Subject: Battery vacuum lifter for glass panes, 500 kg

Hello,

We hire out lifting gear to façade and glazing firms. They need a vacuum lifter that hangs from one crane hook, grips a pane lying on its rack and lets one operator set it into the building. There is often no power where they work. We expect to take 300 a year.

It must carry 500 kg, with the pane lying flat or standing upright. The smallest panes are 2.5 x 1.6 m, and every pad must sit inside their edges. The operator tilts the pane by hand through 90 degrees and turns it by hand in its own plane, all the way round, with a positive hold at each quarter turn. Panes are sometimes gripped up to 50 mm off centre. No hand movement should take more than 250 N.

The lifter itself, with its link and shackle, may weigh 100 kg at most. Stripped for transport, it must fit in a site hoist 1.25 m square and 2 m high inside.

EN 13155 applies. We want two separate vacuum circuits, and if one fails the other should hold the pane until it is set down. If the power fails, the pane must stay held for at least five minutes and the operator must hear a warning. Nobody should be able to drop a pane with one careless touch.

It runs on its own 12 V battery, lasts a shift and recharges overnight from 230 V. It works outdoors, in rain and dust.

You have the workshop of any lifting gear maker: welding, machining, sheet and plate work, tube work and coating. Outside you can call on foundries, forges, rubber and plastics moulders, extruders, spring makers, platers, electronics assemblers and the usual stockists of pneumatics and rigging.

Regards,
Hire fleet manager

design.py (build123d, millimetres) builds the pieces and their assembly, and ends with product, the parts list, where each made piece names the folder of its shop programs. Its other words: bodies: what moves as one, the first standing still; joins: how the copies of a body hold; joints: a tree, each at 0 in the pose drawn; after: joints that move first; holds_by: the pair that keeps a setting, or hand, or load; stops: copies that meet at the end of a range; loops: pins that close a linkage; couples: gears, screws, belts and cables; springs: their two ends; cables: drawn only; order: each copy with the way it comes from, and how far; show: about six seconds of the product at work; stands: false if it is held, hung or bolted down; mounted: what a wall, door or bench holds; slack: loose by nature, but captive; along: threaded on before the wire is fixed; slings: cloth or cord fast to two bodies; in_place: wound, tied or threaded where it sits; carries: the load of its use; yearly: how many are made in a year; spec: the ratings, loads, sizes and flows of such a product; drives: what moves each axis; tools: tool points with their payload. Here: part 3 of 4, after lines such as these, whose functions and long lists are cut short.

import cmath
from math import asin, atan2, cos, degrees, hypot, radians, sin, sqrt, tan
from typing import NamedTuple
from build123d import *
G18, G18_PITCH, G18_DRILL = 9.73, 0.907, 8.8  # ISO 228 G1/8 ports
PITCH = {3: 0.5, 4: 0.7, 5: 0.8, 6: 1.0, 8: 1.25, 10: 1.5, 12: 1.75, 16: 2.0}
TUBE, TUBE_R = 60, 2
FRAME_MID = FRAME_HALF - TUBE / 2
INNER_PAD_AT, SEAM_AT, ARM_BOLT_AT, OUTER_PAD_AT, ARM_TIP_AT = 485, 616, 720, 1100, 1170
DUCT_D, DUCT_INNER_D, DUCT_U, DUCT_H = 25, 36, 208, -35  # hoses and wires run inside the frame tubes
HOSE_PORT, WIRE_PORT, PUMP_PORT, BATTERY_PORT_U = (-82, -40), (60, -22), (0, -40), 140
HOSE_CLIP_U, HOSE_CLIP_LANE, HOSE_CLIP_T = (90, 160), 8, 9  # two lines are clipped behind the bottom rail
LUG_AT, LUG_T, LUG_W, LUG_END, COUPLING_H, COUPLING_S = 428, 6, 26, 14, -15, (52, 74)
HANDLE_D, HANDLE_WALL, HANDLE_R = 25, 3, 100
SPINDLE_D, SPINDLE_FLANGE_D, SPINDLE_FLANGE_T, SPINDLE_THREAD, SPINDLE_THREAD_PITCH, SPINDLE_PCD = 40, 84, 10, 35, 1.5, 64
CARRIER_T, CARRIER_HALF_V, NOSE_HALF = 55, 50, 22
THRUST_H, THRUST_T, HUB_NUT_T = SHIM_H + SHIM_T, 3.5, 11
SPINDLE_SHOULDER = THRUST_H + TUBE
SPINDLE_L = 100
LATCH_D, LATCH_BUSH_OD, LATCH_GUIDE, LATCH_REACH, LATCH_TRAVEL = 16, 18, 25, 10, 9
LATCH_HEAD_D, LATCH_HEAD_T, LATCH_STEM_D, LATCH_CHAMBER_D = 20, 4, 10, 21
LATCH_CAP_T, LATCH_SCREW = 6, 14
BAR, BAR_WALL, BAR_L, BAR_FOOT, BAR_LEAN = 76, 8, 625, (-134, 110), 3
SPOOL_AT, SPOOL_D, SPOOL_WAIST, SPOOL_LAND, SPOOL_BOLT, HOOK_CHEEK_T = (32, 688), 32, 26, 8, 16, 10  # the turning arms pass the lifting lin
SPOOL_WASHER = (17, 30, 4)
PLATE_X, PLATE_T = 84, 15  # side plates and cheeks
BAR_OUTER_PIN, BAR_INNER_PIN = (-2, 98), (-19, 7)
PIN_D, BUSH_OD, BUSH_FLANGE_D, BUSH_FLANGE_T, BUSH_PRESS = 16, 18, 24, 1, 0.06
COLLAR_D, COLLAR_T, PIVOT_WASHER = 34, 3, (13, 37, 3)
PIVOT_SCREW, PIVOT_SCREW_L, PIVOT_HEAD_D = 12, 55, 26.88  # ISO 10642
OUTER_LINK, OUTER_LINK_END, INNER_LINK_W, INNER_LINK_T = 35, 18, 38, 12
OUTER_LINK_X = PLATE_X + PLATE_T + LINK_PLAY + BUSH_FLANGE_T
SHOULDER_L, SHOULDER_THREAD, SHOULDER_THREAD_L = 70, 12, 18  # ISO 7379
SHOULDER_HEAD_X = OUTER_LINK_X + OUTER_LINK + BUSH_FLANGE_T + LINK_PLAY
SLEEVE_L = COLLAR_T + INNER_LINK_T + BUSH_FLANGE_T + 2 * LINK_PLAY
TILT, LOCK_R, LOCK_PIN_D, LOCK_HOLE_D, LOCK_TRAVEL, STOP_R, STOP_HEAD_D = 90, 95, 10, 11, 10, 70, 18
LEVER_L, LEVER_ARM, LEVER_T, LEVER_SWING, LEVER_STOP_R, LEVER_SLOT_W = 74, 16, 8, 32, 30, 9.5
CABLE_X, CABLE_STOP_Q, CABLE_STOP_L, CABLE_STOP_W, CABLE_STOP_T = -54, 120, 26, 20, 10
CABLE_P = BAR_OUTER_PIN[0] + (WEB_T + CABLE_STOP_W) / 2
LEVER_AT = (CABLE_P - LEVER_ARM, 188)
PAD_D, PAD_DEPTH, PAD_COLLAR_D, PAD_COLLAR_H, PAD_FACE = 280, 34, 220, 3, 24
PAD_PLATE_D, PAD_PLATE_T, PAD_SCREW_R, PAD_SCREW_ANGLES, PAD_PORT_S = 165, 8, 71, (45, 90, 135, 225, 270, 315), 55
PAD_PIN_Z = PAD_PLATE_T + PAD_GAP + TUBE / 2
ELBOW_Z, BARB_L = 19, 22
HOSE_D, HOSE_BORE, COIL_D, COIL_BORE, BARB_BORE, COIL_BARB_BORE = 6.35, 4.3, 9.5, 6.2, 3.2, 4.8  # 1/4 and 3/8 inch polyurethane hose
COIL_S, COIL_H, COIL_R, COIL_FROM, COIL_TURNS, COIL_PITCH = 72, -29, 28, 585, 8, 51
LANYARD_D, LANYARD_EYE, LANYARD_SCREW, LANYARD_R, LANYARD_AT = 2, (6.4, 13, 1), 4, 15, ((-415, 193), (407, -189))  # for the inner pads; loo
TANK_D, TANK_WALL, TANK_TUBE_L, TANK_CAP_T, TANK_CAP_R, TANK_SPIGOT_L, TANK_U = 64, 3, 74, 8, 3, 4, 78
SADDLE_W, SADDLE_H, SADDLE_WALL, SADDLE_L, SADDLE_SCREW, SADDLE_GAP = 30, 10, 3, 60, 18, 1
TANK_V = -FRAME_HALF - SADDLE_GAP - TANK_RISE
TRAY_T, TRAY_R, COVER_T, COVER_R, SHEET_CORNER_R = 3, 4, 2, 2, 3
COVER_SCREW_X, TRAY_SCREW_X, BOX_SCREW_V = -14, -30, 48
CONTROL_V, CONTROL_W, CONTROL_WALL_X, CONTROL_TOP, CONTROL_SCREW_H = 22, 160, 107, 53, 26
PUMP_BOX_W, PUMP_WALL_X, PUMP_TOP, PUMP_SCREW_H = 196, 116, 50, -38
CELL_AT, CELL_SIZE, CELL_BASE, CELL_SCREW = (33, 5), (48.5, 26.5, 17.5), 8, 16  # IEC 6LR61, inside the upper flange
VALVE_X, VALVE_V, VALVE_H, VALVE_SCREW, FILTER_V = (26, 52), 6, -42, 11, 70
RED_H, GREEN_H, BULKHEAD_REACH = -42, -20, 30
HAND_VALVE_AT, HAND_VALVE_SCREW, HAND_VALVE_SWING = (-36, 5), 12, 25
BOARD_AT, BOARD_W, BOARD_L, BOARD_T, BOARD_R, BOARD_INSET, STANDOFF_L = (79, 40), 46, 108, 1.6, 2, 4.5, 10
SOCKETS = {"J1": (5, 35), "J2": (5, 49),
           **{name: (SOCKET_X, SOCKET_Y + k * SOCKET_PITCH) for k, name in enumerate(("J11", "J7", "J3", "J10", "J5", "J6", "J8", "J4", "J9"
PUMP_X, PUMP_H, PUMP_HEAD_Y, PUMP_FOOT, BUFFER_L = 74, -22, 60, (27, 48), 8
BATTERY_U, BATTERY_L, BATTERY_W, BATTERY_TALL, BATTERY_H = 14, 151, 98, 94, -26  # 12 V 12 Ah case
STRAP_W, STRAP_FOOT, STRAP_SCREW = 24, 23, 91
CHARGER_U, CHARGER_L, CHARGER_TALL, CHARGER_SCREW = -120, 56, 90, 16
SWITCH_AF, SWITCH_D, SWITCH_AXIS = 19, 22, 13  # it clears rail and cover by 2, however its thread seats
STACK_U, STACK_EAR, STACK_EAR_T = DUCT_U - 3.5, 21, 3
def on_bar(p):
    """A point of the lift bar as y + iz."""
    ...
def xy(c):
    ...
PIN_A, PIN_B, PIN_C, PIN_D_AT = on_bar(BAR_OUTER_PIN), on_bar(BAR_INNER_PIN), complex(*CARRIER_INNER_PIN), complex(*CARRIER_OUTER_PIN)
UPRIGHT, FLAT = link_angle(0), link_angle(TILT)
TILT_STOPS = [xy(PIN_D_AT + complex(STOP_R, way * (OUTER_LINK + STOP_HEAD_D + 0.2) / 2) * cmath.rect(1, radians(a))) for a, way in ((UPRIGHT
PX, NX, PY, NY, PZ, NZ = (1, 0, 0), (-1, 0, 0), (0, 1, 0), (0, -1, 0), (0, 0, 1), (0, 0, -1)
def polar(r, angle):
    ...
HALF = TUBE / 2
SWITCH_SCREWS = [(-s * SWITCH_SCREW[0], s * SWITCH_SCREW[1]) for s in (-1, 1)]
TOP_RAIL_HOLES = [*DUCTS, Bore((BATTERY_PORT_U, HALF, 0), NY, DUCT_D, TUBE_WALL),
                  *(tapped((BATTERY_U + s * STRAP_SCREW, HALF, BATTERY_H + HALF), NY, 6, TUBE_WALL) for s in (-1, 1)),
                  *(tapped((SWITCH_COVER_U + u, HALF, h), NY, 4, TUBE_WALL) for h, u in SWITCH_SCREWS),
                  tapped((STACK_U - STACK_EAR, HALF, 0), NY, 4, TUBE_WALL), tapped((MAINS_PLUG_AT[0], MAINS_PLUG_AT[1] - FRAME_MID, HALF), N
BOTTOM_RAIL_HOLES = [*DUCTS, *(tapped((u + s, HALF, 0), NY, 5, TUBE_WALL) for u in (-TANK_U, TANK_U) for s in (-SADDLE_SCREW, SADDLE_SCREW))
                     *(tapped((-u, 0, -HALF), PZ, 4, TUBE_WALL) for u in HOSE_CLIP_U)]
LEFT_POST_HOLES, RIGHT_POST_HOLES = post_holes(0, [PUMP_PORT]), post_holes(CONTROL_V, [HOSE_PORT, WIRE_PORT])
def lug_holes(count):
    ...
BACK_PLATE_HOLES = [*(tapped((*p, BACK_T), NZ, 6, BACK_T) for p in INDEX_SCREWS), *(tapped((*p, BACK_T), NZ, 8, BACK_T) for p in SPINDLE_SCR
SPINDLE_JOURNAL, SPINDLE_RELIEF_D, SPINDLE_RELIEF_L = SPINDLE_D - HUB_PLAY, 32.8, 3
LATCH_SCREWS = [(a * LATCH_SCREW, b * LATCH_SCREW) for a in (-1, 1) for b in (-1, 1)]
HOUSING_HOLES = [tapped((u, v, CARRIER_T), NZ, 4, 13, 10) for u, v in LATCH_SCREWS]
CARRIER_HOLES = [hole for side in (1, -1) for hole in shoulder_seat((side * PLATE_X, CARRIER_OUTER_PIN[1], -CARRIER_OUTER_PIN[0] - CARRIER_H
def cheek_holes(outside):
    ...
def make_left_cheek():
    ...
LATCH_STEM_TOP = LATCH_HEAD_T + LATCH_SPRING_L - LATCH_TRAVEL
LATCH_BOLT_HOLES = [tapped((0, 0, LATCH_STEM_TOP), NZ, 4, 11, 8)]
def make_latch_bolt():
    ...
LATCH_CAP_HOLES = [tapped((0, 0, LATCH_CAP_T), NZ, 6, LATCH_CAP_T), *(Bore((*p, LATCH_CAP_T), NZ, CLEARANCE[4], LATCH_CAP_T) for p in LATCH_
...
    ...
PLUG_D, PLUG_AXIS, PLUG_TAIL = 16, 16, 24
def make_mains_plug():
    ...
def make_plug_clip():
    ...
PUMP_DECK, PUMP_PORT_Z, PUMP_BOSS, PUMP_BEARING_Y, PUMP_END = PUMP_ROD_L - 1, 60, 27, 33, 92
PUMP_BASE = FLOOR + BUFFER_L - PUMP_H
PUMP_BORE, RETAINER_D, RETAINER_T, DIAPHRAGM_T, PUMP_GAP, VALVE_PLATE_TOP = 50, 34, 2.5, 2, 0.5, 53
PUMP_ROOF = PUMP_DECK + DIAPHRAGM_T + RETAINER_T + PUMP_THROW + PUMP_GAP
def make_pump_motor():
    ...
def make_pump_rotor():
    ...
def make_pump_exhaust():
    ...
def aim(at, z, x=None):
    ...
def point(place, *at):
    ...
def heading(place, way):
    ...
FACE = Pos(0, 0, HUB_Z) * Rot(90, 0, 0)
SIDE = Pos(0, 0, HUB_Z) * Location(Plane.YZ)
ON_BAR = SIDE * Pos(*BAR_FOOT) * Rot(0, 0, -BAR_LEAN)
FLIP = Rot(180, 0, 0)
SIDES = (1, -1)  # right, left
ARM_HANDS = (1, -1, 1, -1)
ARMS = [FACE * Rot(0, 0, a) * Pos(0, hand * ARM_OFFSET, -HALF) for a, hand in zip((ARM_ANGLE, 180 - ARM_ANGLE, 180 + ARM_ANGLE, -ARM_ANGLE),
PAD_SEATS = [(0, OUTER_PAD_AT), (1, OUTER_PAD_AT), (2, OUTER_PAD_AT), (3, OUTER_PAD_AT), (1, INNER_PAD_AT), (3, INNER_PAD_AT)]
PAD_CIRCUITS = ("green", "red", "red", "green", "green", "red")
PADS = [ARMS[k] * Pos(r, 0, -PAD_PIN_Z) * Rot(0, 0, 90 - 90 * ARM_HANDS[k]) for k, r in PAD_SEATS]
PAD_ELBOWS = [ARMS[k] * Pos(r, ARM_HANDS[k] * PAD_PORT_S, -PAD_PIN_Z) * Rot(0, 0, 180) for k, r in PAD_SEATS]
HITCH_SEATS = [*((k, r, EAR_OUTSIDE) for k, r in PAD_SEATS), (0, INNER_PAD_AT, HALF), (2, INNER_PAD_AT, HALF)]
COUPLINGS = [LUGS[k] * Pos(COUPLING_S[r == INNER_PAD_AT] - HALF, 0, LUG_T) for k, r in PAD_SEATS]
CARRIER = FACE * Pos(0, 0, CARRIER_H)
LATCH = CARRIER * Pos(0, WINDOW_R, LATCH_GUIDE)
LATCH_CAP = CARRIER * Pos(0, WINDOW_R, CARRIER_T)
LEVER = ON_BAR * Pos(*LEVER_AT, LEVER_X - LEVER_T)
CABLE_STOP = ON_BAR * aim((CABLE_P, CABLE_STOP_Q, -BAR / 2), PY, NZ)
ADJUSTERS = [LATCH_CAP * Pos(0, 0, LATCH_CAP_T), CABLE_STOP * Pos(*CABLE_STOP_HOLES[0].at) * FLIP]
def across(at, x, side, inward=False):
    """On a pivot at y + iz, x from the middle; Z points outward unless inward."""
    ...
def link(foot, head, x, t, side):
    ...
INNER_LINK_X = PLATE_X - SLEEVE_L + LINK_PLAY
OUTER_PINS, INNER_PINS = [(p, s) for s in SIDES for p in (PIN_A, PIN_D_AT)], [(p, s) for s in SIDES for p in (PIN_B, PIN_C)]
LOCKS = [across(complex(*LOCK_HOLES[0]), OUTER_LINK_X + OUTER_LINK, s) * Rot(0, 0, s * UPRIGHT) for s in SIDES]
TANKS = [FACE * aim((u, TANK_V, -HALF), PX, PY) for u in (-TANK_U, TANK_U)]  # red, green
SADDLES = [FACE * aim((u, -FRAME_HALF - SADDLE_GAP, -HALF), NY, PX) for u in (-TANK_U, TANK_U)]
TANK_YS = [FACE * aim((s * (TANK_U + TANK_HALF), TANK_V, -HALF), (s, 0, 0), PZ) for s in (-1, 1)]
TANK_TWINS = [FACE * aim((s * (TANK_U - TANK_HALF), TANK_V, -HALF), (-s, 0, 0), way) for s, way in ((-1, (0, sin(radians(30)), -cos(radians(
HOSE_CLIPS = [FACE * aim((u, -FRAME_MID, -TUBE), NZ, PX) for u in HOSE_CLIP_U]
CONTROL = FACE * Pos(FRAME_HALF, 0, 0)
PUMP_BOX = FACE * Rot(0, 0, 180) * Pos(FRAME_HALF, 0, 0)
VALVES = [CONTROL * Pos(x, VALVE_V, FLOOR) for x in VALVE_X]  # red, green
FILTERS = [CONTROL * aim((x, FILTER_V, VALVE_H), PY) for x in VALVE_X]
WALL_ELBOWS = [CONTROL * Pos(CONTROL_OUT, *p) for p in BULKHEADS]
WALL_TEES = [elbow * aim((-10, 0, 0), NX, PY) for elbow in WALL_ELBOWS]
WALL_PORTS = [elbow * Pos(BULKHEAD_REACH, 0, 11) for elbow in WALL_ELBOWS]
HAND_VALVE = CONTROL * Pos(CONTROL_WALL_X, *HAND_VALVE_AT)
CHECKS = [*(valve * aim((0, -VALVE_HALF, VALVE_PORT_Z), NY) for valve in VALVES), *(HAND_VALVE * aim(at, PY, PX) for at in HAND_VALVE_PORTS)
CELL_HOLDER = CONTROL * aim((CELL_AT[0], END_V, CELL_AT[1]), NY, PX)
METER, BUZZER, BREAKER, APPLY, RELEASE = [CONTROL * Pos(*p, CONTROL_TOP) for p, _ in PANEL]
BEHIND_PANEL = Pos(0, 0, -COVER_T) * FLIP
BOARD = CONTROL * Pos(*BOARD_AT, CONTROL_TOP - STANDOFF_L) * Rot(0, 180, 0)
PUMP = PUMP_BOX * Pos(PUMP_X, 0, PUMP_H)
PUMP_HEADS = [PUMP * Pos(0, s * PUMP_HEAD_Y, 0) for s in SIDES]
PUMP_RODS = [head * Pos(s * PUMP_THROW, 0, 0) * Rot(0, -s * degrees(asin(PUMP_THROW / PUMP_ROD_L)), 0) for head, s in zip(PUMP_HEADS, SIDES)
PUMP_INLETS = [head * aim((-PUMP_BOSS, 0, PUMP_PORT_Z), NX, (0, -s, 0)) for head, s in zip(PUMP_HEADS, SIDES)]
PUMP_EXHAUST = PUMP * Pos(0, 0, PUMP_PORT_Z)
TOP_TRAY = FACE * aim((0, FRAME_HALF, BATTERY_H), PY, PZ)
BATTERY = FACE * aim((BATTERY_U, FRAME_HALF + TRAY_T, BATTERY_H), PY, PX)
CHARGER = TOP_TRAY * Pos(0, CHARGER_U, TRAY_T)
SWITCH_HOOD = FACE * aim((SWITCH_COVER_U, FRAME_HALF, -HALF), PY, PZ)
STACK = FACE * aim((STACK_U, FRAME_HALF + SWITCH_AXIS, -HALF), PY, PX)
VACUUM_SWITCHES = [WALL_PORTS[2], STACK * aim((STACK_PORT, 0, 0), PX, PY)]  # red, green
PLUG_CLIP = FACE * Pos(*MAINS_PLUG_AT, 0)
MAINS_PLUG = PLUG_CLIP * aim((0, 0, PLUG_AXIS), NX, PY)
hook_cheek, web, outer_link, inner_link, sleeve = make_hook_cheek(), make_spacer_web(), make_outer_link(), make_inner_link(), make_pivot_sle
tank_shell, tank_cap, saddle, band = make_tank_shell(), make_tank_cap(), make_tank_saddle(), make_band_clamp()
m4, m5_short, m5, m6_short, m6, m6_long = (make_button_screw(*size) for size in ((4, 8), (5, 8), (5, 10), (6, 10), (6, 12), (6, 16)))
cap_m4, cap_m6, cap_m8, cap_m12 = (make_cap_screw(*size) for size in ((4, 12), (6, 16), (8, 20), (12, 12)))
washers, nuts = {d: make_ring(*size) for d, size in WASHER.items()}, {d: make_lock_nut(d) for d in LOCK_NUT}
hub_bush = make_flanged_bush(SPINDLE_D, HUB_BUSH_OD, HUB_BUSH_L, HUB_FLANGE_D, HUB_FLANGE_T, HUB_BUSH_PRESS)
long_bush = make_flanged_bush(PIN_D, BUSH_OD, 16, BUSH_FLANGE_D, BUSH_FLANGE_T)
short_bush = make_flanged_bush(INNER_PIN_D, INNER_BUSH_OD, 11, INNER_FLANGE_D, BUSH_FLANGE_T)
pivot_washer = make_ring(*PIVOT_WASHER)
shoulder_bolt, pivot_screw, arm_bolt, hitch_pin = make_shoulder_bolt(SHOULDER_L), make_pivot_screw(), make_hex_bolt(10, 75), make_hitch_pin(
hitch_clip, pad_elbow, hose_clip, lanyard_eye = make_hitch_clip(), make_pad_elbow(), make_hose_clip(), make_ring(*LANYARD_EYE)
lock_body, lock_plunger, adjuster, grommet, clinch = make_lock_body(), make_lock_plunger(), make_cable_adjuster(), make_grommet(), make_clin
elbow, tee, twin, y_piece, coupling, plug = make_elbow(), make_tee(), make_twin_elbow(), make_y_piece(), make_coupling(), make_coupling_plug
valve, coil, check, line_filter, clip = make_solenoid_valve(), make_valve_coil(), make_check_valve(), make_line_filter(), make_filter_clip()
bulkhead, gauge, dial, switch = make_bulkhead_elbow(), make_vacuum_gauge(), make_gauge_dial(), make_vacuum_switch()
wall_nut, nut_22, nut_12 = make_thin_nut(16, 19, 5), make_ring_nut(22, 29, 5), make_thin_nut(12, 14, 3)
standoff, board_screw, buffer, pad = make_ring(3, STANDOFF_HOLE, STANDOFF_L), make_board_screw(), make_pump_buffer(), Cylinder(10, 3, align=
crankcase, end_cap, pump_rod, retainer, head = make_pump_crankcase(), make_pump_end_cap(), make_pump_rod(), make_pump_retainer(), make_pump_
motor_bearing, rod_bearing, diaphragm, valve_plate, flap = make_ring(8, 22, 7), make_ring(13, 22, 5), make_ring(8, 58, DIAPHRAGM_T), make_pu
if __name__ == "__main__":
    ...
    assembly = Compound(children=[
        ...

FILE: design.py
        SIDE * Pos(0, 0, -PLATE_X - PLATE_T) * make_left_cheek(),  # Left cheek-1
        *[place * hub_bush for place in (CARRIER * Pos(0, 0, CARRIER_T), CARRIER * FLIP)],  # Hub bush
        *[across(complex(*p), PLATE_X + PLATE_T, s) * cap_m12 for s in SIDES for p in TILT_STOPS],  # Tilt stop
        LATCH * FLIP * make_ring(LATCH_D, LATCH_BUSH_OD + BUSH_PRESS, LATCH_GUIDE),  # Latch bush-1
        LATCH * make_latch_bolt(),  # Latch bolt-1
        LATCH * Pos(0, 0, LATCH_HEAD_T) * make_latch_spring(),  # Latch spring-1
        LATCH * Pos(0, 0, LATCH_STEM_TOP) * make_cable_stud(),  # Cable stud-1
        LATCH_CAP * make_latch_cap(),  # Latch cap-1
        *[LATCH_CAP * Pos(*p, LATCH_CAP_T) * cap_m4 for p in LATCH_SCREWS],  # Latch screw
        *[place * adjuster for place in ADJUSTERS],  # Cable adjuster
        ON_BAR * Rot(0, 0, 90) * make_lift_bar(),  # Lift bar-1
        *[ON_BAR * Pos(0, 0, x) * hook_cheek for x in (BAR / 2, -BAR / 2 - HOOK_CHEEK_T)],  # Hook cheek
        *[ON_BAR * Pos(*BAR_OUTER_PIN) * turn * Pos(0, 0, BAR / 2) * web for turn in (Pos(), FLIP)],  # Spacer web
        ON_BAR * Pos(0, 0, PLATE_X) * make_right_side_plate(),  # Right side plate-1
        ON_BAR * Pos(0, 0, -PLATE_X - PLATE_T) * make_left_side_plate(),  # Left side plate-1
        CABLE_STOP * make_cable_stop(),  # Cable stop-1
        ON_BAR * Pos(*SPOOL_AT) * make_lift_spool(),  # Lift spool-1
        ON_BAR * Pos(*SPOOL_AT, SPOOL_SHOULDER - BAR / 2 - HOOK_CHEEK_T) * make_shoulder_bolt(SPOOL_SHOULDER),  # Spool bolt-1
        ON_BAR * Pos(*SPOOL_AT, BAR / 2 + HOOK_CHEEK_T) * make_ring(*SPOOL_WASHER),  # Spool washer-1
        ON_BAR * Pos(*SPOOL_AT, -BAR / 2 - HOOK_CHEEK_T) * FLIP * washers[12],  # Shoulder washer-1
        ON_BAR * Pos(*SPOOL_AT, -BAR / 2 - HOOK_CHEEK_T - WASHER[12][2]) * FLIP * nuts[12],  # Spool nut-1
        SIDE * Pos(*xy(on_bar(SPOOL_AT) - 0.5j * SPOOL_WAIST)) * make_lifting_link(),  # Lifting link-1
        SIDE * Pos(*xy(on_bar(SPOOL_AT) + 1j * (LINK_L - SPOOL_WAIST / 2))) * Rot(0, 90, 0) * make_shackle(),  # Shackle-1
        LEVER * make_release_lever(),  # Release lever-1
        LEVER * Pos(0, LEVER_L) * FLIP * make_lever_knob(),  # Lever knob-1
        LEVER * Pos(*LEVER_EYE) * FLIP * make_cable_nipple(),  # Cable nipple-1
        *[LEVER * Pos(0, 0, z) * washers[8] for z in (LEVER_T + 0.1, -1.7)],  # Lever washer
        LEVER * Pos(0, 0, -1.7) * FLIP * make_hex_bolt(8, 100),  # Lever bolt-1
        ON_BAR * Pos(*LEVER_AT, BAR / 2) * nuts[8],  # Lever nut-1
        ON_BAR * Pos(*LEVER_STOP, -BAR / 2) * FLIP * make_cap_screw(5, 8),  # Lever stop-1
        *[link(PIN_D_AT, PIN_A, OUTER_LINK_X, OUTER_LINK, s) * outer_link for s in SIDES],  # Outer link
        *[across(p, OUTER_LINK_X + OUTER_LINK * out, s, not out) * long_bush for p, s in OUTER_PINS for out in (0, 1)],  # Outer bush
        *[across(p, SHOULDER_HEAD_X, s) * shoulder_bolt for p, s in OUTER_PINS],  # Shoulder bolt
        *[place * lock_body for place in LOCKS],  # Tilt lock body
        *[place * lock_plunger for place in LOCKS],  # Tilt lock plunger
        *[link(PIN_C, PIN_B, INNER_LINK_X, INNER_LINK_T, s) * inner_link for s in SIDES],  # Inner link
        *[across(p, INNER_LINK_X + INNER_LINK_T, s) * short_bush for p, s in INNER_PINS],  # Inner bush
        *[across(p, PLATE_X, s, True) * sleeve for p, s in INNER_PINS],  # Pivot sleeve
        *[across(p, PLATE_X + PLATE_T - 0.1, s) * pivot_screw for p, s in INNER_PINS],  # Pivot screw
        *[across(p, PLATE_X - SLEEVE_L, s, True) * pivot_washer for p, s in INNER_PINS],  # Pivot washer
        *[across(p, PLATE_X - SLEEVE_L - PIVOT_WASHER[2], s, True) * nuts[PIVOT_SCREW] for p, s in INNER_PINS],  # Pivot nut
        *[place * tank_shell for place in TANKS],  # Tank shell
        *[place * turn * Pos(0, 0, TANK_TUBE_L / 2) * tank_cap for place in TANKS for turn in (Pos(), FLIP)],  # Tank cap
        *[place * saddle for place in SADDLES],  # Tank saddle
        *[place * Pos(*hole.at) * FLIP * washers[5] for place in SADDLES for hole in SADDLE_HOLES],  # Saddle washer
        *[place * Pos(hole.at[0], 0, SADDLE_WALL) * m5 for place in SADDLES for hole in SADDLE_HOLES],  # Saddle screw
        *[place * band for place in TANKS],  # Band clamp
        *[place * y_piece for place in TANK_YS],  # Y piece
        *[place * twin for place in TANK_TWINS],  # Twin elbow
        *[place * hose_clip for place in HOSE_CLIPS],  # Hose clip
        *[place * Pos(0, 0, 2) * m4 for place in HOSE_CLIPS],  # Hose clip screw
        CONTROL * make_control_tray(),  # Control tray-1
        CONTROL * make_control_cover(),  # Control cover-1
        PUMP_BOX * make_pump_tray(),  # Pump tray-1
        PUMP_BOX * make_pump_cover(),  # Pump cover-1
        *[box * Pos(TRAY_SCREW_X, v + s * BOX_SCREW_V, FLOOR - TRAY_T) * FLIP * m6_short for box, v in ((CONTROL, CONTROL_V), (PUMP_BOX, 0)) for s in SIDES],  # Tray screw
        *[box * Pos(COVER_SCREW_X, v + s * BOX_SCREW_V, COVER_T) * m5_short for box, v in ((CONTROL, CONTROL_V), (PUMP_BOX, 0)) for s in SIDES],  # Cover screw
        *[CONTROL * aim((CONTROL_WALL_X, v, CONTROL_SCREW_H), NX) * clinch for v in CONTROL_SCREWS],  # Clinch nut
        *[PUMP_BOX * aim((PUMP_WALL_X, v, PUMP_SCREW_H), NX) * clinch for v in PUMP_SCREWS],  # Clinch nut
        *[CONTROL * aim((CONTROL_OUT + COVER_T, v, CONTROL_SCREW_H), PX) * m4 for v in CONTROL_SCREWS],  # Side screw
        *[PUMP_BOX * aim((PUMP_OUT + COVER_T, v, PUMP_SCREW_H), PX) * m4 for v in PUMP_SCREWS],  # Side screw
        *[place * valve for place in VALVES],  # Solenoid valve
        *[place * coil for place in VALVES],  # Valve coil
        *[place * check for place in CHECKS],  # Check valve
        *[CONTROL * Pos(x, FILTER_V, FLOOR) * clip for x in VALVE_X],  # Filter clip
        *[place * line_filter for place in FILTERS],  # Line filter
        *[CONTROL * Pos(*p, FLOOR - TRAY_T) * FLIP * m4 for p in [*VALVE_SCREWS, *((x, FILTER_V) for x in VALVE_X)]],  # Floor screw
        *[place * bulkhead for place in WALL_ELBOWS],  # Bulkhead elbow
        *[place * aim((-TRAY_T, 0, 0), NX, PY) * wall_nut for place in WALL_ELBOWS],  # Bulkhead nut
        *[place * tee for place in WALL_TEES],  # Tee
        *[place * gauge for place in WALL_PORTS[:2]],  # Vacuum gauge
        *[place * dial for place in WALL_PORTS[:2]],  # Gauge dial
        *[place * switch for place in VACUUM_SWITCHES],  # Vacuum switch
        HAND_VALVE * make_hand_valve(),  # Hand valve-1
        HAND_VALVE * Pos(*HAND_VALVE_PIVOT) * make_hand_valve_lever(),  # Hand valve lever-1
        *[CONTROL * aim((CONTROL_OUT, *p), PX) * m4 for p in HAND_VALVE_SCREWS],  # Hand valve screw
        METER * make_battery_gauge(),  # Battery gauge-1
        BUZZER * make_buzzer(),  # Buzzer-1
        BREAKER * make_breaker(),  # Main switch-1
        APPLY * make_apply_button(),  # Apply button-1
        RELEASE * make_release_button(),  # Release button-1
        METER * BEHIND_PANEL * make_ring_nut(48, 56, 5),  # Gauge nut-1
        *[place * BEHIND_PANEL * nut_22 for place in (BUZZER, RELEASE)],  # Button nut
        *[place * BEHIND_PANEL * nut_12 for place in (BREAKER, APPLY)],  # Switch nut
        CELL_HOLDER * make_cell_holder(),  # Cell holder-1
        CELL_HOLDER * Pos(0, 0, CELL_BASE) * make_alarm_cell(),  # Alarm cell-1
        *[CELL_HOLDER * Pos(s * CELL_SCREW, 0, -COVER_T) * FLIP * m4 for s in SIDES],  # Holder screw
        BOARD * make_relay_board(),  # Relay board-1
        *[BOARD * Pos(*p, -STANDOFF_L) * standoff for p in BOARD_SCREWS],  # Standoff
        *[BOARD * Pos(*p, BOARD_T) * board_screw for p in BOARD_SCREWS],  # Board screw
        PUMP * make_pump_motor(),  # Pump motor-1
        PUMP * make_pump_rotor(),  # Pump rotor-1
        *[PUMP * Rot(0, 0, a) * crankcase for a in (0, 180)],  # Pump crankcase
        *[PUMP * aim((0, s * PUMP_BEARING_Y, 0), (0, s, 0)) * motor_bearing for s in SIDES],  # Pump bearing
        *[PUMP * aim((0, s * PUMP_END, 0), (0, s, 0)) * end_cap for s in SIDES],  # Pump end cap
        *[place * pump_rod for place in PUMP_RODS],  # Pump rod
        *[place * aim((0, -2.5, 0), PY) * rod_bearing for place in PUMP_RODS],  # Pump rod bearing
        *[place * Pos(0, 0, PUMP_DECK + DIAPHRAGM_T) * retainer for place in PUMP_RODS],  # Pump retainer
        *[place * Pos(0, 0, PUMP_DECK) * diaphragm for place in PUMP_HEADS],  # Pump diaphragm
        *[place * valve_plate for place in PUMP_HEADS],  # Pump valve plate
        *[place * Pos(x, 0, z) * flap for place in PUMP_HEADS for x, z in ((-9, PUMP_ROOF - 0.3), (9, VALVE_PLATE_TOP))],  # Pump flap
        *[place * head for place in PUMP_HEADS],  # Pump head
        PUMP_EXHAUST * make_pump_exhaust(),  # Pump exhaust-1
        *[place * elbow for place in PUMP_INLETS],  # Pump elbow
        *[PUMP_BOX * Pos(*p, FLOOR) * buffer for p in PUMP_FEET],  # Pump buffer
        *[PUMP_BOX * Pos(*p, FLOOR - TRAY_T) * FLIP * m4 for p in PUMP_FEET],  # Pump screw
        TOP_TRAY * make_battery_tray(),  # Battery tray-1
        BATTERY * make_battery(),  # Battery-1
        BATTERY * Pos(*TERMINALS[0], BATTERY_TALL) * make_fuse_holder(),  # Fuse holder-1
        BATTERY * Pos(*TERMINALS[1], BATTERY_TALL) * make_terminal_boot(),  # Terminal boot-1
        BATTERY * make_battery_strap(),  # Battery strap-1
        *[BATTERY * Pos(x, 0, BATTERY_TALL + STRAP_PAD - 3) * pad for x in (-STRAP_PAD_X, STRAP_PAD_X)],  # Strap pad
        *[BATTERY * Pos(s * STRAP_SCREW, 0, COVER_T) * m6 for s in SIDES],  # Strap screw
        CHARGER * make_charger(),  # Charger-1
        CHARGER * make_charger_band(),  # Charger band-1
        *[TOP_TRAY * Pos(*p, 0) * FLIP * m4 for p in CHARGER_SCREWS],  # Charger screw
        PLUG_CLIP * make_plug_clip(),  # Plug clip-1
        PLUG_CLIP * Pos(0, 0, 2) * m4,  # Clip screw-1
        MAINS_PLUG * make_mains_plug(),  # Mains plug-1
        STACK * make_switch_tee(),  # Switch tee-1
        STACK * Pos(-STACK_EAR, 0, STACK_EAR_T - SWITCH_AXIS) * m4,  # Tee screw-1
        SWITCH_HOOD * make_switch_cover(),  # Switch cover-1
        *[SWITCH_HOOD * Pos(*p, COVER_T) * m4 for p in SWITCH_SCREWS],  # Switch cover screw
    ])


# ---------------------------------------------------------------- hoses and wires

LEAD_D, FOUR_CORE_D, POWER_D, BEND_RATIO = 3.2, 3.6, 6, 3.3
COLOUR = {"red": "#a3202e plastic", "green": "#1f7a4a plastic", "blue": "#3f86c4 plastic", "black": "black rubber", "white": "white plastic"}


def run(colour, d, corners, body="frame", ratio=BEND_RATIO):
    """A hose or wire that runs straight between its corners and rounds each of them."""
    points = [Vector(*p) for p in corners]
    ways = [(b - a).normalized() for a, b in zip(points, points[1:])]
    through = [(points[0], ways[0])]
    for corner, a, b in zip(points[1:], ways, ways[1:]):
        half = radians(a.get_angle(b)) / 2
        reach, r = ratio * d * tan(half), ratio * d
        if (corner - a * reach - through[-1][0]).dot(a) > 1.5:
            through.append((corner - a * reach, a))
        if half > 0.3:
            through.append((corner + (b - a).normalized() * (r / cos(half) - r), (a + b).normalized()))
        through.append((corner + b * reach, b))
    if (points[-1] - through[-1][0]).dot(ways[-1]) < 1.5:
        through.pop()
    through.append((points[-1], ways[-1]))
    return {"d": d, "finish": COLOUR[colour], "through": [[body, [round(c, 2) for c in p], [round(c, 4) for c in w]] for p, w in through]}


def out_of(place, at, way, lead):
    """The first two corners of a run that leaves a port."""
    return [point(place, *at), point(place, *(Vector(at) + Vector(way) * lead))]


def into(place, at, way, lead):
    return out_of(place, at, way, lead)[::-1]


def on_face(*corners):
    return [point(FACE, *p) for p in corners]


def in_control(*corners):
    return [point(CONTROL, *p) for p in corners]


def pad_hose(n):
    """From a quick coupling to its pad: a coil beside the arm for an outer pad, one loop for an inner pad."""
    k, r = PAD_SEATS[n]
    arm, hand, start = ARMS[k], ARM_HANDS[k], LUG_AT + LUG_T + COUPLING_TIP
    z0, z1 = COUPLING_H + HALF, ELBOW_Z - PAD_PIN_Z
    if r == OUTER_PAD_AT:
        path = [((start, COUPLING_S[0], z0), PX), ((start + 40, COUPLING_S[0] + 2, z0 + 2), (1, 0.1, 0.15))]
        for step in range(1, 4 * COIL_TURNS + 2):
            c, s = polar(1, 90 * step)
            path.append(((COIL_FROM + COIL_PITCH * (step - 1) / 4, COIL_S - COIL_R * c, COIL_H + HALF + COIL_R * s), (COIL_PITCH / radians(360), COIL_R * s, COIL_R * c)))
        path[2] = (path[2][0], (1, 1, 0))
        path[-1] = ((path[-1][0][0] + 8, COIL_S - 4, z0), (1, 0.6, -0.3))
        path[-1:] = [path[-1], ((r - BARB_L - 42, COIL_S + 2, z1 / 2), (1, -0.55, -0.8))]
    else:
        path = [((start, COUPLING_S[1], z0), PX), ((start + 32, 105, z0 - 8), (0, 1, -0.2)), ((start - 6, 136, z0 - 18), (-1, 0, -0.2)),
                ((start - 58, 95, z1 + 8), (0, -1, -0.2))]
    through = [["frame", point(arm, p[0], hand * p[1], p[2]), heading(arm, (w[0], hand * w[1], w[2]))] for p, w in path]
    through.append([f"pad {n + 1}", point(PAD_ELBOWS[n], BARB_L, 0, ELBOW_Z), heading(arm, PX)])
    return {"d": COIL_D, "finish": COLOUR[PAD_CIRCUITS[n]], "through": through}


def to_coupling(n, lead=14):
    return into(COUPLINGS[n], (0, 0, -COUPLING_BACK), NZ, lead)


def from_y(tank, branch, lead):
    return out_of(TANK_YS[tank], (branch * FORK, 0, BARB_L + 6), PZ, lead)


def from_twin(tank, branch, lead):
    return out_of(TANK_TWINS[tank], (BARB_L, 0, TWIN_Z[branch]), PX, lead)


def tee_port(k, way):
    return point(WALL_TEES[k], way * BARB_L, 0, TEE_Z)

def plug(name, lead):
    return out_of(BOARD, (*SOCKETS[name], BOARD_T + 8), PZ, lead)


def behind_rail(side, *along):
    return on_face(*((u, side * HOSE_CLIP_LANE - FRAME_MID, -TUBE - HOSE_D / 2 - 0.3) for u in along))


def to_panel(place, lead=12, x=0):
    return into(place, (x, 0, -PANEL_DEPTH - TAB_L), NZ, lead)


LANE, FRONT_LANE, MID_LANE, REAR_LANE = 3.5, -HALF, -36.5, -43  # side by side in the frame tubes
LINE_X = CONTROL_OUT - 10 - TEE_Z


def through_frame(side, level):
    """Corners from the control box down the right post, along the bottom rail and up the left post to the pump."""
    u, v = DUCT_U + side * LANE, -FRAME_MID - side * LANE
    return on_face((u, HOSE_PORT[0] - side * LANE, level), (u, v, level), (-u, v, level), (-u, PUMP_PORT[0] - side * LANE, level))


def to_wire_port(du, dv, dh):
    return on_face((DUCT_U + du, WIRE_PORT[0] + dv, WIRE_PORT[1] + dh))


HOSES = [
    *(pad_hose(n) for n in range(len(PADS))),
    # tanks to the couplings
    run("red", HOSE_D, [*from_y(0, 1, 16), *on_face((-215, -252, -18), (-268, -264, -15)), *to_coupling(2)]),
    run("red", HOSE_D, [*from_y(0, -1, 14), *on_face((-DUCT_U + LANE, TANK_V, FRONT_LANE), (-DUCT_U + LANE, 268, FRONT_LANE), (-272, 268, -15)), *to_coupling(1)]),
    run("red", HOSE_D, [*from_twin(0, 1, 26), *on_face((140, -257, -71), (215, -252, -48), (268, -280, -15)), *to_coupling(5)]),
    run("green", HOSE_D, [*from_y(1, 1, 16), *on_face((215, -250, -18), (268, -262, -15)), *to_coupling(3)]),
    run("green", HOSE_D, [*from_twin(1, 1, 22), *on_face((-150, TANK_V, -74), (-DUCT_U - LANE, TANK_V + 8, FRONT_LANE), (-DUCT_U - LANE, 278, FRONT_LANE), (-268, 278, -15)), *to_coupling(4)]),
    run("green", HOSE_D, [*from_y(1, -1, 14), *on_face((STACK_U, TANK_V, FRONT_LANE)), point(STACK, 0, 0, -23)]),
    run("green", HOSE_D, [*out_of(STACK, (STACK_BARB, 0, STACK_RISE), PX, 44), *to_coupling(0, 16)]),
    # gauges to the tanks
    run("red", HOSE_D, [tee_port(0, -1), tee_port(2, 1)]),
    run("red", HOSE_D, [tee_port(2, -1), *in_control((LINE_X, -84, RED_H), (52, -112, -67)), *behind_rail(-1, 204, 60), *from_twin(0, 0, 35)[::-1]]),
    run("green", HOSE_D, [tee_port(1, -1), *in_control((LINE_X, -76, GREEN_H), (42, -106, -67)), *behind_rail(1, 198, 62), *on_face((30, -226, -80)), *from_twin(1, 0, 30)[::-1]]),
    # filters to the gauges, valves to the filters
    run("red", HOSE_D, [*out_of(FILTERS[0], (0, 0, FILTER_HALF), PZ, 30), *in_control((LINE_X, FILTER_V + FILTER_HALF + 35, RED_H)), tee_port(0, 1)]),
    run("green", HOSE_D, [*out_of(FILTERS[1], (0, 0, FILTER_HALF), PZ, 22), *in_control((LINE_X, FILTER_V + FILTER_HALF + 22, GREEN_H)), tee_port(1, 1)]),
    *(run(colour, HOSE_D, [point(VALVES[k], 0, VALVE_HALF + 6, VALVE_PORT_Z), point(FILTERS[k], 0, 0, -FILTER_HALF)]) for k, colour in enumerate(("red", "green"))),
    # check valves to the pump heads
    *(run(colour, HOSE_D, [*out_of(CHECKS[k], (0, 0, CHECK_L), PZ, -HOSE_PORT[0] + side * LANE + VALVE_V - VALVE_HALF - CHECK_L), *through_frame(side, REAR_LANE),
                           point(PUMP_BOX, PUMP_X - PUMP_BOSS - ELBOW_Z, side * LANE, REAR_LANE), *into(PUMP_INLETS[1 - k], (BARB_L, 0, ELBOW_Z), PX, PUMP_HEAD_Y - BARB_L - LANE)])
      for k, (colour, side) in enumerate((("red", -1), ("green", 1)))),
    # blow-off: pump exhaust, hand valve, a check valve for each circuit, solenoid valves
    run("blue", HOSE_D, [*out_of(HAND_VALVE, (-30, -10, 0), NX, 36), *in_control((38, HOSE_PORT[0] - LANE, MID_LANE)), *through_frame(1, MID_LANE),
                         point(PUMP_BOX, 21.5, LANE, MID_LANE), *into(PUMP_EXHAUST, (-BARB_L, 0, 0), NX, 30.5)]),
    *(run("blue", HOSE_D, [*out_of(CHECKS[k + 2], (0, 0, CHECK_L), PZ, lead), *into(VALVES[k], (0, 14, VALVE_TOP_Z), PY, lead)]) for k, lead in enumerate((32, 22))),
]


def terminal(k):
    return (TERMINALS[k][0] + (FUSE_OUT, 0)[k], TERMINALS[k][1], BATTERY_TALL + BOOT_H)


WIRES = [
    run("red", LEAD_D, [*out_of(BATTERY, terminal(0), PZ, 12), *on_face((98, 363, 0), (BATTERY_PORT_U, 272, -26), (BATTERY_PORT_U, FRAME_MID + 6, -26), (DUCT_U + 6, FRAME_MID + 6, -33), (DUCT_U + 6, 160, -33)),
                        *to_wire_port(6, -4, 4), *in_control((14, WIRE_PORT[0] - 4, -18), (9, WIRE_PORT[0] - 4, 14)), *to_panel(BREAKER, 12, -3)]),
    run("red", LEAD_D, [*to_panel(BREAKER, 12, 3)[::-1], *in_control((40, 30, 15)), *plug("J1", 19)[::-1]]),
    run("black", LEAD_D, [*out_of(BATTERY, terminal(1), PZ, 12), *on_face((98, 363, -52), (BATTERY_PORT_U, 272, -34), (BATTERY_PORT_U, FRAME_MID + 10, -34), (DUCT_U + 6, FRAME_MID + 10, -37), (DUCT_U + 6, 160, -37)),
                          *to_wire_port(6, 4, 4), *in_control((18, WIRE_PORT[0] + 4, -18), (44, 66, 4)), *plug("J1", 23)[::-1]]),
    *(run("white", 4, [*out_of(CHARGER, (26 - 18 * k, 6, CHARGER_TALL), PZ, 38 - 4 * k), *into(BATTERY, terminal(k), PZ, 20 - 4 * k)]) for k in (0, 1)),
    run("black", POWER_D, [*out_of(CHARGER, (BATTERY_W / 2, 8, 30), PX, 22), *on_face((-112, 228, 45)), *into(MAINS_PLUG, (0, 0, -PLUG_TAIL), NZ, 24)]),
    run("black", POWER_D, [*out_of(PUMP, (-28, -16, 0), NX, 14), point(PUMP_BOX, 12, -LANE, MID_LANE), *on_face((-DUCT_U + LANE, LANE, MID_LANE), (-DUCT_U + LANE, FRAME_MID, MID_LANE - 2),
                           (DUCT_U - LANE, FRAME_MID, MID_LANE - 2), (DUCT_U - LANE, 160, MID_LANE - 2)), *to_wire_port(-LANE, 0, -3), *in_control((40, WIRE_PORT[0], -25), (70, 70, -12)), *plug("J2", 36)[::-1]]),
    run("black", FOUR_CORE_D, [*out_of(VACUUM_SWITCHES[0], (0, 0, SWITCH_L + TAB_L), PZ, 13), *in_control((140, -84, 29), (65, -84, 12)), *plug("J3", 21)[::-1]]),
    run("black", FOUR_CORE_D, [*out_of(VACUUM_SWITCHES[1], (0, 0, SWITCH_L + TAB_L), PZ, 14), *on_face((285, 254, -66), (240, 268, -62), (DUCT_U + 5, 268, -41), (DUCT_U + 5, 160, -41)), *to_wire_port(5, 0, 7),
                               *in_control((14, WIRE_PORT[0], -15), (30, 58, 14)), *plug("J4", 17)[::-1]]),
    run("black", LEAD_D, [*out_of(HAND_VALVE, Vector(LEVER_SWITCH) - (TAB_L, 0, 0), NX, 14), *in_control((65, -16, 19)), *plug("J11", 13)[::-1]]),
    run("black", LEAD_D, [*out_of(CELL_HOLDER, (CELL_SIZE[0] / 2 + 3, 0, CELL_BASE + 8), PX, 16), *in_control((76, 66, 6)), *plug("BT1", 16)[::-1]]),
    *(run("black", LEAD_D, [*out_of(VALVES[k], (0, -11, 54 + TAB_L), PZ, 17), *plug(name, 15)[::-1]]) for k, name in enumerate(("J5", "J6"))),
    *(run("black", d, [*to_panel(place, 12)[::-1], *plug(name, 18)[::-1]])
      for place, name, d in ((RELEASE, "J7", LEAD_D), (BUZZER, "J8", LEAD_D), (METER, "J9", LEAD_D), (APPLY, "J10", FOUR_CORE_D))),
]

def lanyard(n, u, v):
    """From the eye on an inner pad to a loop round the handle, whose middle is at (u, v) there."""
    out, back, r = (u / abs(u), v / abs(v), 0), (-u / abs(u), -v / abs(v), 0), LANYARD_R / sqrt(2)
    loop = [(-1, 0, PZ), (0, 1, out), (1, 0, NZ), (0, -1, back), (-0.9, -1, back)]
    return {"d": LANYARD_D, "finish": "stainless steel", "through": [
        [f"pad {n + 1}", point(PADS[n], 7, PAD_SCREWS[LANYARD_SCREW][1], PAD_PLATE_T + 1.5), heading(PADS[n], PX)],
        ["frame", point(PADS[n], 36, -60, 45), heading(PADS[n], (0.2, 0.1, 1))],
        *(["frame", point(FACE, u + a * r * out[0], v + a * r * out[1], HANDLE_D / 2 + b * LANYARD_R), heading(FACE, way)] for a, b, way in loop)]}


LANYARDS = [lanyard(k, *at) for k, at in zip((4, 5), LANYARD_AT)]

# Bowden cable of the rotation latch: the sheath hangs in a loop between carrier and lift bar, the wire goes on at both ends
SHEATH = [["lift bar", point(ADJUSTERS[1], 0, 0, ADJUSTER_L), heading(ON_BAR, NY)], ["lift bar", point(ON_BAR, CABLE_P - 2, 30, -50), heading(ON_BAR, NY)],
          ["carrier", point(FACE, -44, 22, 100), heading(FACE, (0.2, -0.3, -1))], ["carrier", point(FACE, -36, 44, 74), heading(FACE, (0.15, 1, 0))],
          ["carrier", point(FACE, -20, 88, 77), heading(FACE, (1, 1.1, -0.2))], ["carrier", point(ADJUSTERS[0], 0, 0, ADJUSTER_L), heading(FACE, NZ)]]
BOWDEN = [
    {"d": 5, "finish": COLOUR["black"], "through": SHEATH},
    {"d": 1.5, "finish": "stainless steel", "through": [
        ["release lever", point(ON_BAR, LEVER_AT[0] + LEVER_EYE[0], LEVER_AT[1] + LEVER_EYE[1] - 4.5, CABLE_X), heading(ON_BAR, NY)], *SHEATH,
        ["latch", point(LATCH, 0, 0, LATCH_STEM_TOP), heading(FACE, NZ)]]},
]

# ---------------------------------------------------------------- product

YELLOW, BLACK, ZINC, BRASS, STAINLESS = "#d6c010 paint", "black plastic", "zinc steel", "brass", "stainless steel"
T6, SHEET = "aluminium 6061-T6", "aluminium 5052-H32"
PUMP_NAME = "twin-head diaphragm vacuum pump with DC motor 12 V 80 W, 35 L/min, to -80 kPa"
RIGGING_NAME = "forged master link 18 mm with bow shackle, 3.15 t"
LOCK_NAME = "indexing plunger M16x1.5, pin 10, sprung, with T-handle and rest position"
VALVE_NAME = "direct-acting 4/2 solenoid valve for vacuum with filtered vent and sealed plug, 12 V 4.8 W"
HAND_VALVE_NAME = "3/2 hand lever valve with spring return, silencer, two G1/8 outlets and sealed switch 24 V 3 A"


def thread(male, d, pitch, start, way, length):
    return {"male": male, "d": d, "pitch": pitch, "from": list(start), "to": list(Vector(start) + Vector(way) * length)}


def made(name, material=T6, finish=YELLOW, holes=(), threads=()):
    threads = [*threads, *(thread(False, h.d, h.pitch, h.at, h.along, h.thread or h.depth) for h in holes if h.pitch)]
    return {name: {"folder": name.lower().replace(" ", "_"), "material": material, "finish": finish, **({"threads": threads} if threads else {})}}


def unit(bought, material, finish, grams, *threads, **more):
    return {"bought": bought, "material": material, "finish": finish, "grams": grams, **({"threads": list(threads)} if threads else {}), **more}


def stud(length=7):
    return thread(True, G18, G18_PITCH, (0, 0, 0), NZ, length)


def port(at, way):
    return thread(False, G18, G18_PITCH, at, way, 10)


def m4_hole(at, way, depth=8):
    return thread(False, 4, PITCH[4], at, way, depth)


def panel(bought, finish, grams, d, pitch):
    return unit(bought, "PA6", finish, grams, thread(True, d, pitch, (0, 0, 0), NZ, PANEL_DEPTH))


def shoulder_bolt_of(length, grams):
    return unit(f"ISO 7379 shoulder bolt {PIN_D} x {length}, M{SHOULDER_THREAD}, class 12.9", "alloy steel 42CrMo4", "blackened steel", grams,
                thread(True, SHOULDER_THREAD, PITCH[SHOULDER_THREAD], (0, 0, -length), NZ, SHOULDER_THREAD_L))


def n(name, *numbers):
    return [f"{name}-{k}" for k in numbers]


def all_of(name, count):
    return n(name, *range(1, count + 1))


def put(copies, way=None, travel=40):
    return {"put": [copies] if isinstance(copies, str) else copies, **({"from": list(way), "travel": travel} if way else {})}


def by_path(copies, *moves):
    return {**put(copies), "path": [[c * length for c in way] for way, length in moves]}


def group(name, steps, way=None, travel=40):
    return [{"group": name, "steps": steps}, put("@" + name, way, travel)]


def axis_of(place):
    return heading(place, PZ)


def pad_screws(k):
    return n("Pad screw", *range(6 * k - 5, 6 * k + 1))


def pad_eye(k):
    """Only the inner pads, 5 and 6, have a lanyard."""
    return n("Lanyard eye", k - 4) if k > 4 else []


def inner_pivot(*numbers):
    return [copy for name in ("Pivot sleeve", "Pivot screw", "Pivot washer", "Pivot nut") for copy in n(name, *numbers)]


def pin(at, side=0):
    return point(SIDE, *xy(at), side)


RIGHT, LEFT, UP, DOWN, FRONT, BACK = PX, NX, PZ, NZ, NY, PY
OUTWARD = {1: RIGHT, 2: LEFT}
INWARD = {1: LEFT, 2: RIGHT}
BAR_UP = heading(ON_BAR, PY)
LUG_COPIES = ["Single lug-1", "Double lug-1", "Single lug-2", "Double lug-2"]
RAIL_OF_ARM, POST_OF_ARM = ["Top rail-1"] * 2 + ["Bottom rail-1"] * 2, ["Right post-1", "Left post-1", "Left post-1", "Right post-1"]
GROMMET_HOSTS = ["Top rail-1", "Bottom rail-1", "Top rail-1", "Bottom rail-1", "Top rail-1", "Right post-1", "Right post-1", "Left post-1"]
PUMP_COPIES = ["Pump motor-1", "Pump rotor-1", "Pump exhaust-1", *all_of("Pump flap", 4),
               *(copy for name in ("crankcase", "bearing", "end cap", "rod", "rod bearing", "retainer", "diaphragm", "valve plate", "head") for copy in all_of("Pump " + name, 2))]
PAD_NUMBERS = range(1, len(PADS) + 1)
BARE_PINS = range(len(PADS) + 1, len(HITCH_SEATS) + 1)  # these hold an arm and carry no pad
UNLOCKED = {"right tilt lock": LOCK_TRAVEL, "left tilt lock": LOCK_TRAVEL}
TILT_SWING = round(FLAT - UPRIGHT, 1)  # the outer links turn so far on the carrier while the pads tilt through 90 degrees
GLASS_H = -HALF - PAD_PIN_Z - PAD_DEPTH

product = {
    "name": "Six-pad battery vacuum glass lifter, 500 kg",
    "yearly": 300,
    "pieces": {
        **made("Back plate", holes=BACK_PLATE_HOLES), **made("Top rail", holes=TOP_RAIL_HOLES), **made("Bottom rail", holes=BOTTOM_RAIL_HOLES),
        **made("Right post", holes=RIGHT_POST_HOLES), **made("Left post", holes=LEFT_POST_HOLES), **made("Arm socket"),
        **made("Single lug", holes=lug_holes(1)), **made("Double lug", holes=lug_holes(2)), **made("Loop handle"),
        **made("Extension arm"), **made("Arm spigot", finish="aluminium"),
        **made("Pad rubber", "rubber EPDM", "black rubber"), **made("Pad insert", finish="aluminium", holes=PAD_INSERT_HOLES),
        **made("Pad plate", "aluminium A356"), **made("Pad spring", "stainless steel 304", STAINLESS),
        **made("Index plate", "structural steel S355"), **made("Wear plate", "acetal (POM)", "#d6c010 plastic"),
        **made("Spindle", "alloy steel 42CrMo4", ZINC, threads=[thread(True, SPINDLE_THREAD, SPINDLE_THREAD_PITCH, (0, 0, SPINDLE_L), NZ, SPINDLE_L - SPINDLE_SHOULDER - SPINDLE_RELIEF_L)]),
        **made("Hub carrier", holes=CARRIER_HOLES), **made("Latch housing", holes=HOUSING_HOLES), **made("Right cheek", holes=cheek_holes(1)), **made("Left cheek", holes=cheek_holes(-1)),
        **made("Latch bolt", "stainless steel 420", STAINLESS, LATCH_BOLT_HOLES), **made("Latch spring", "stainless steel 304", STAINLESS), **made("Latch cap", holes=LATCH_CAP_HOLES),
        **made("Lift bar", holes=BAR_HOLES), **made("Hook cheek"), **made("Spacer web", holes=WEB_HOLES), **made("Right side plate"), **made("Left side plate"),
        **made("Cable stop", holes=CABLE_STOP_HOLES), **made("Lift spool", "steel C45", "blackened steel"), **made("Release lever", holes=LEVER_HOLES),
        **made("Outer link", holes=OUTER_LINK_HOLES), **made("Inner link"), **made("Pivot sleeve", "alloy steel 42CrMo4", ZINC),
        **made("Tank shell"), **made("Tank cap", holes=TANK_CAP_HOLES), **made("Tank saddle"),
        **made("Control tray", SHEET), **made("Control cover", SHEET), **made("Pump tray", SHEET), **made("Pump cover", SHEET),
        **made("Battery tray", SHEET), **made("Battery strap", SHEET), **made("Switch cover", SHEET), **made("Relay board", "FR4", "green plastic"),
        **{name: {"bought": size} for size, names in {
            "ISO7380 M4x8": ("Side screw", "Floor screw", "Hand valve screw", "Pump screw", "Charger screw", "Clip screw", "Tee screw", "Switch cover screw", "Holder screw", "Hose clip screw"),
            "ISO7380 M5x8": ("Cover screw",), "ISO7380 M5x10": ("Saddle screw",), "ISO7380 M6x10": ("Tray screw",), "ISO7380 M6x12": ("Strap screw",),
            "ISO7380 M6x16": ("Index screw",), "ISO4762 M4x12": ("Latch screw",), "ISO4762 M5x8": ("Lever stop",), "ISO4762 M8x20": ("Spindle screw",),
            "ISO4762 M12x12": ("Tilt stop",), "ISO10642 M12x55": ("Pivot screw",), "ISO4017 M10x75": ("Arm bolt",),
            "ISO7045 M3x6": ("Board screw",), "ISO7040 M8": ("Lever nut",), "ISO7040 M10": ("Arm nut",),
            "ISO7040 M12": ("Pivot nut", "Spool nut"), "ISO7089 M5": ("Saddle washer",), "NYLON M8": ("Lever washer",),
            "ISO7089 M12": ("Shoulder washer",), "CLINCH M4": ("Clinch nut",),
            "STANDOFF M3x10": ("Standoff",)}.items() for name in names},
        "Pad screw": {"bought": "ISO4762 M6x16", "finish": "blackened steel"},
        "Lanyard eye": unit("stainless wire lanyard 2 mm with 6.4 mm eye and crimped loop", "stainless steel 304", STAINLESS, 0.8),
        "Shoulder bolt": shoulder_bolt_of(SHOULDER_L, 155), "Spool bolt": shoulder_bolt_of(SPOOL_SHOULDER, 205),
        "Spool washer": unit("EN 14399-6 hardened washer 17 x 30 x 4", "steel C45", ZINC, 15),
        "Hitch pin": unit("hitch pin 12 x 90 with ring and two cross holes", "alloy steel 42CrMo4", ZINC, 92),
        "Hitch clip": unit("DIN 11024 spring cotter clip 3.2", "stainless spring steel 301", STAINLESS, 6, flexible=True),
        "Spindle nut": unit("self-locking slotted round nut M35x1.5", "steel C45", "blackened steel", 95, thread(False, SPINDLE_THREAD, SPINDLE_THREAD_PITCH, (0, 0, 0), PZ, HUB_NUT_T)),
        "Thrust washer": unit("hardened shaft washer WS 81107, 35 x 52 x 3.5", "bearing steel 100Cr6", "blackened steel", 32),
        "Hub shim": unit("DIN 988 shim ring 40 x 50 x 1", "spring steel", "blackened steel", 5.5),
        "Hub bush": unit("self-lubricating flanged bronze bush 40 x 46 x 25, flange 52 x 3", "phosphor bronze", "bronze", 100),
        "Outer bush": unit("wrapped PTFE-lined bronze bush ISO 3547, 16 x 18 x 17, flange 24 x 1", "phosphor bronze", "bronze", 9.5),
        "Inner bush": unit("wrapped PTFE-lined bronze bush ISO 3547, 18 x 20 x 12, flange 26 x 1", "phosphor bronze", "bronze", 8),
        "Latch bush": unit("wrapped PTFE-lined bronze bush ISO 3547, 16 x 18 x 25", "phosphor bronze", "bronze", 11),
        "Pivot washer": unit("ISO 7093 large washer 13 x 37 x 3", "stainless steel 304", STAINLESS, 22),
        "Lever bolt": unit("ISO 4014 hexagon bolt M8 x 100 with plain shank, class 8.8", "bolt steel 23MnB4", ZINC, 45, thread(True, 8, PITCH[8], (0, 0, -100), PZ, 22)),
        "Tilt lock body": unit(LOCK_NAME, "stainless steel 303", STAINLESS, 45, thread(True, 16, 1.5, (0, 0, 0), NZ, 33)),
        "Tilt lock plunger": unit(LOCK_NAME, "stainless steel 420", "blackened steel", 80),
        "Lifting link": unit(RIGGING_NAME, "alloy steel 42CrMo4", "blackened steel", 820),
        "Shackle": unit(RIGGING_NAME, "alloy steel 42CrMo4", "blackened steel", 950),
        "Handle cap": unit("soft end cap for 25 mm tube", "TPE", "#d6c010 plastic", 5),
        "Lever knob": unit("oval knob 28 with M8 stud", "bakelite", BLACK, 24, thread(True, 8, PITCH[8], (0, 0, 0), NZ, LEVER_T)),
        "Cable adjuster": unit("Bowden cable adjuster M6 with lock nut", "brass C360", BRASS, 7, thread(True, 6, PITCH[6], (0, 0, 0), NZ, 6)),
        "Cable stud": unit("swaged cable end M4", "stainless steel 303", STAINLESS, 0.6, thread(True, 4, PITCH[4], (0, 0, 0), NZ, 6)),
        "Cable nipple": unit("steel cable clamp nipple with M6 stud, class 8.8", "bolt steel 23MnB4", ZINC, 7, thread(True, 6, PITCH[6], (0, 0, 0), NZ, LEVER_T - 1)),
        "Grommet": unit("snap bushing for a 25 mm hole", "PA6", BLACK, 2),
        "Band clamp": unit("worm-drive band clamp 60 to 80 mm", "stainless steel 304", STAINLESS, 25, flexible=True),
        "Charger band": unit("worm-drive band clamp 80 to 100 mm", "stainless steel 304", STAINLESS, 30, flexible=True),
        "Hose clip": unit("twin saddle clip for 6.35 mm hose", "PA6", BLACK, 2),
        "Pad screen": unit("filter screen 16 mm, 60 mesh", "stainless steel 304", STAINLESS, 1),
        # Each G1/8 stud has its own sealing ring and seats on a masked face
        "Pad elbow": unit("long brass swivel elbow G1/8 with barb for 3/8 inch hose", "brass CW617N", BRASS, 26, stud()),
        "Pump elbow": unit("brass swivel elbow G1/8 with barb", "brass CW617N", BRASS, 22, stud()),
        "Tee": unit("brass swivel tee G1/8 with two barbs", "brass CW617N", BRASS, 20, stud()),
        "Y piece": unit("brass Y-piece G1/8 with two barbs", "brass CW617N", BRASS, 20, stud()),
        "Twin elbow": unit("brass swivel twin elbow G1/8 with two barbs", "brass CW617N", BRASS, 26, stud()),
        "Switch tee": unit("brass gauge tee G1/8 with foot and two barbs", "brass CW617N", BRASS, 55, port((STACK_PORT, 0, 0), NX)),
        "Quick coupling": unit("self-sealing quick coupling G1/8 with plug", "brass C360", BRASS, 40, stud(LUG_T)),
        "Coupling plug": unit("self-sealing quick coupling G1/8 with plug", "brass C360", BRASS, 10),
        "Bulkhead elbow": unit("brass bulkhead elbow M16x1.5, two G1/8 ports", "brass CW617N", BRASS, 70, thread(True, 16, 1.5, (0, 0, 0), NX, 10), port((-10, 0, 0), PX), port((BULKHEAD_REACH, 0, 11), NZ)),
        "Bulkhead nut": unit("brass bulkhead nut M16x1.5", "brass C360", BRASS, 5, thread(False, 16, 1.5, (0, 0, 0), PZ, 5)),
        "Vacuum gauge": unit("vacuum gauge 40 mm, 0 to -100 kPa, G1/8", "stainless steel 304", "chrome", 55, stud()),
        "Gauge dial": unit("vacuum gauge 40 mm, 0 to -100 kPa, G1/8", "aluminium 1050-H14", "white paint", 3),
        "Vacuum switch": unit("two-stage vacuum switch G1/8, contacts open below 66 and 60 kPa of vacuum and close at 72 and 63, 42 V 2 A", "brass C360", BRASS, 85, stud()),
        "Solenoid valve": unit(VALVE_NAME, T6, "aluminium", 75, port((0, -VALVE_HALF, VALVE_PORT_Z), PY), *(m4_hole((0, s * VALVE_SCREW, 0), PZ) for s in SIDES)),
        "Valve coil": unit(VALVE_NAME, "PA6-GF30", BLACK, 55),
        "Check valve": unit("brass check valve G1/8 with barb", "brass C360", BRASS, 30, stud()),
        "Line filter": unit("in-line vacuum filter for 6.35 mm hose", "PC", "white plastic", 14),
        "Filter clip": unit("holder clip for the in-line filter, with brass M4 insert", "acetal (POM)", "grey plastic", 5, m4_hole((0, 0, 0), PZ)),
        "Hand valve": unit(HAND_VALVE_NAME, T6, "aluminium", 90, *(m4_hole((0, s * HAND_VALVE_SCREW, 0), NX) for s in SIDES), *(port(at, NY) for at in HAND_VALVE_PORTS)),
        "Hand valve lever": unit(HAND_VALVE_NAME, "aluminium A380", "aluminium", 14),
        "Battery gauge": panel("panel voltmeter 52 mm, 12 V battery scale", BLACK, 60, 48, 1.5),
        "Buzzer": panel("panel buzzer 22 mm, 6 to 15 V 0.3 W", BLACK, 18, 22, 1),
        "Release button": panel("shrouded push button 22 mm, 24 V 3 A", BLACK, 20, 22, 1),
        "Main switch": panel("toggle switch with circuit breaker, 10 A 32 V", "chrome", 20, 12, 1),
        "Apply button": panel("push button 12 mm with green 12 V ring lamp, 24 V 1 A", "chrome", 8, 12, 1),
        "Alarm cell": unit("alkaline block cell 9 V, IEC 6LR61", "steel DC01", "black paint", 46),
        "Cell holder": unit("clip holder for a 9 V block, with leads and brass M4 inserts", "PA6", BLACK, 16, *(m4_hole((s * CELL_SCREW, 0, 0), PZ, CELL_BASE - 1) for s in SIDES)),
        "Gauge nut": unit("panel ring nut M48x1.5", "PA6", BLACK, 4, thread(False, 48, 1.5, (0, 0, 0), PZ, 5)),
        "Button nut": unit("panel ring nut M22x1", "PA6", BLACK, 2, thread(False, 22, 1, (0, 0, 0), PZ, 5)),
        "Switch nut": unit("panel nut M12x1", "brass C360", "chrome", 1.4, thread(False, 12, 1, (0, 0, 0), PZ, 3)),
        "Pump motor": unit(PUMP_NAME, "steel DC01", "black paint", 420),
        "Pump rotor": unit(PUMP_NAME, "steel C45", "steel", 450),
        "Pump crankcase": unit(PUMP_NAME, "aluminium A380", "grey paint", 230, *(m4_hole((s * PUMP_FOOT[0], PUMP_FOOT[1], PUMP_BASE), PZ) for s in SIDES)),
        "Pump head": unit(PUMP_NAME, "aluminium A380", "grey paint", 120, port((-PUMP_BOSS, 0, PUMP_PORT_Z), PX)),
        "Pump bearing": unit(PUMP_NAME, "bearing steel 100Cr6", "steel", 12),
        "Pump rod bearing": unit(PUMP_NAME, "bearing steel 100Cr6", "steel", 7),
        "Pump rod": unit(PUMP_NAME, "aluminium A380", "aluminium", 15),
        "Pump retainer": unit(PUMP_NAME, "aluminium A380", "aluminium", 6),
        "Pump diaphragm": unit(PUMP_NAME, "rubber EPDM", "black rubber", 6),
        "Pump valve plate": unit(PUMP_NAME, "aluminium A380", "aluminium", 6),
        "Pump flap": unit(PUMP_NAME, "stainless spring steel 301", STAINLESS, 0.3),
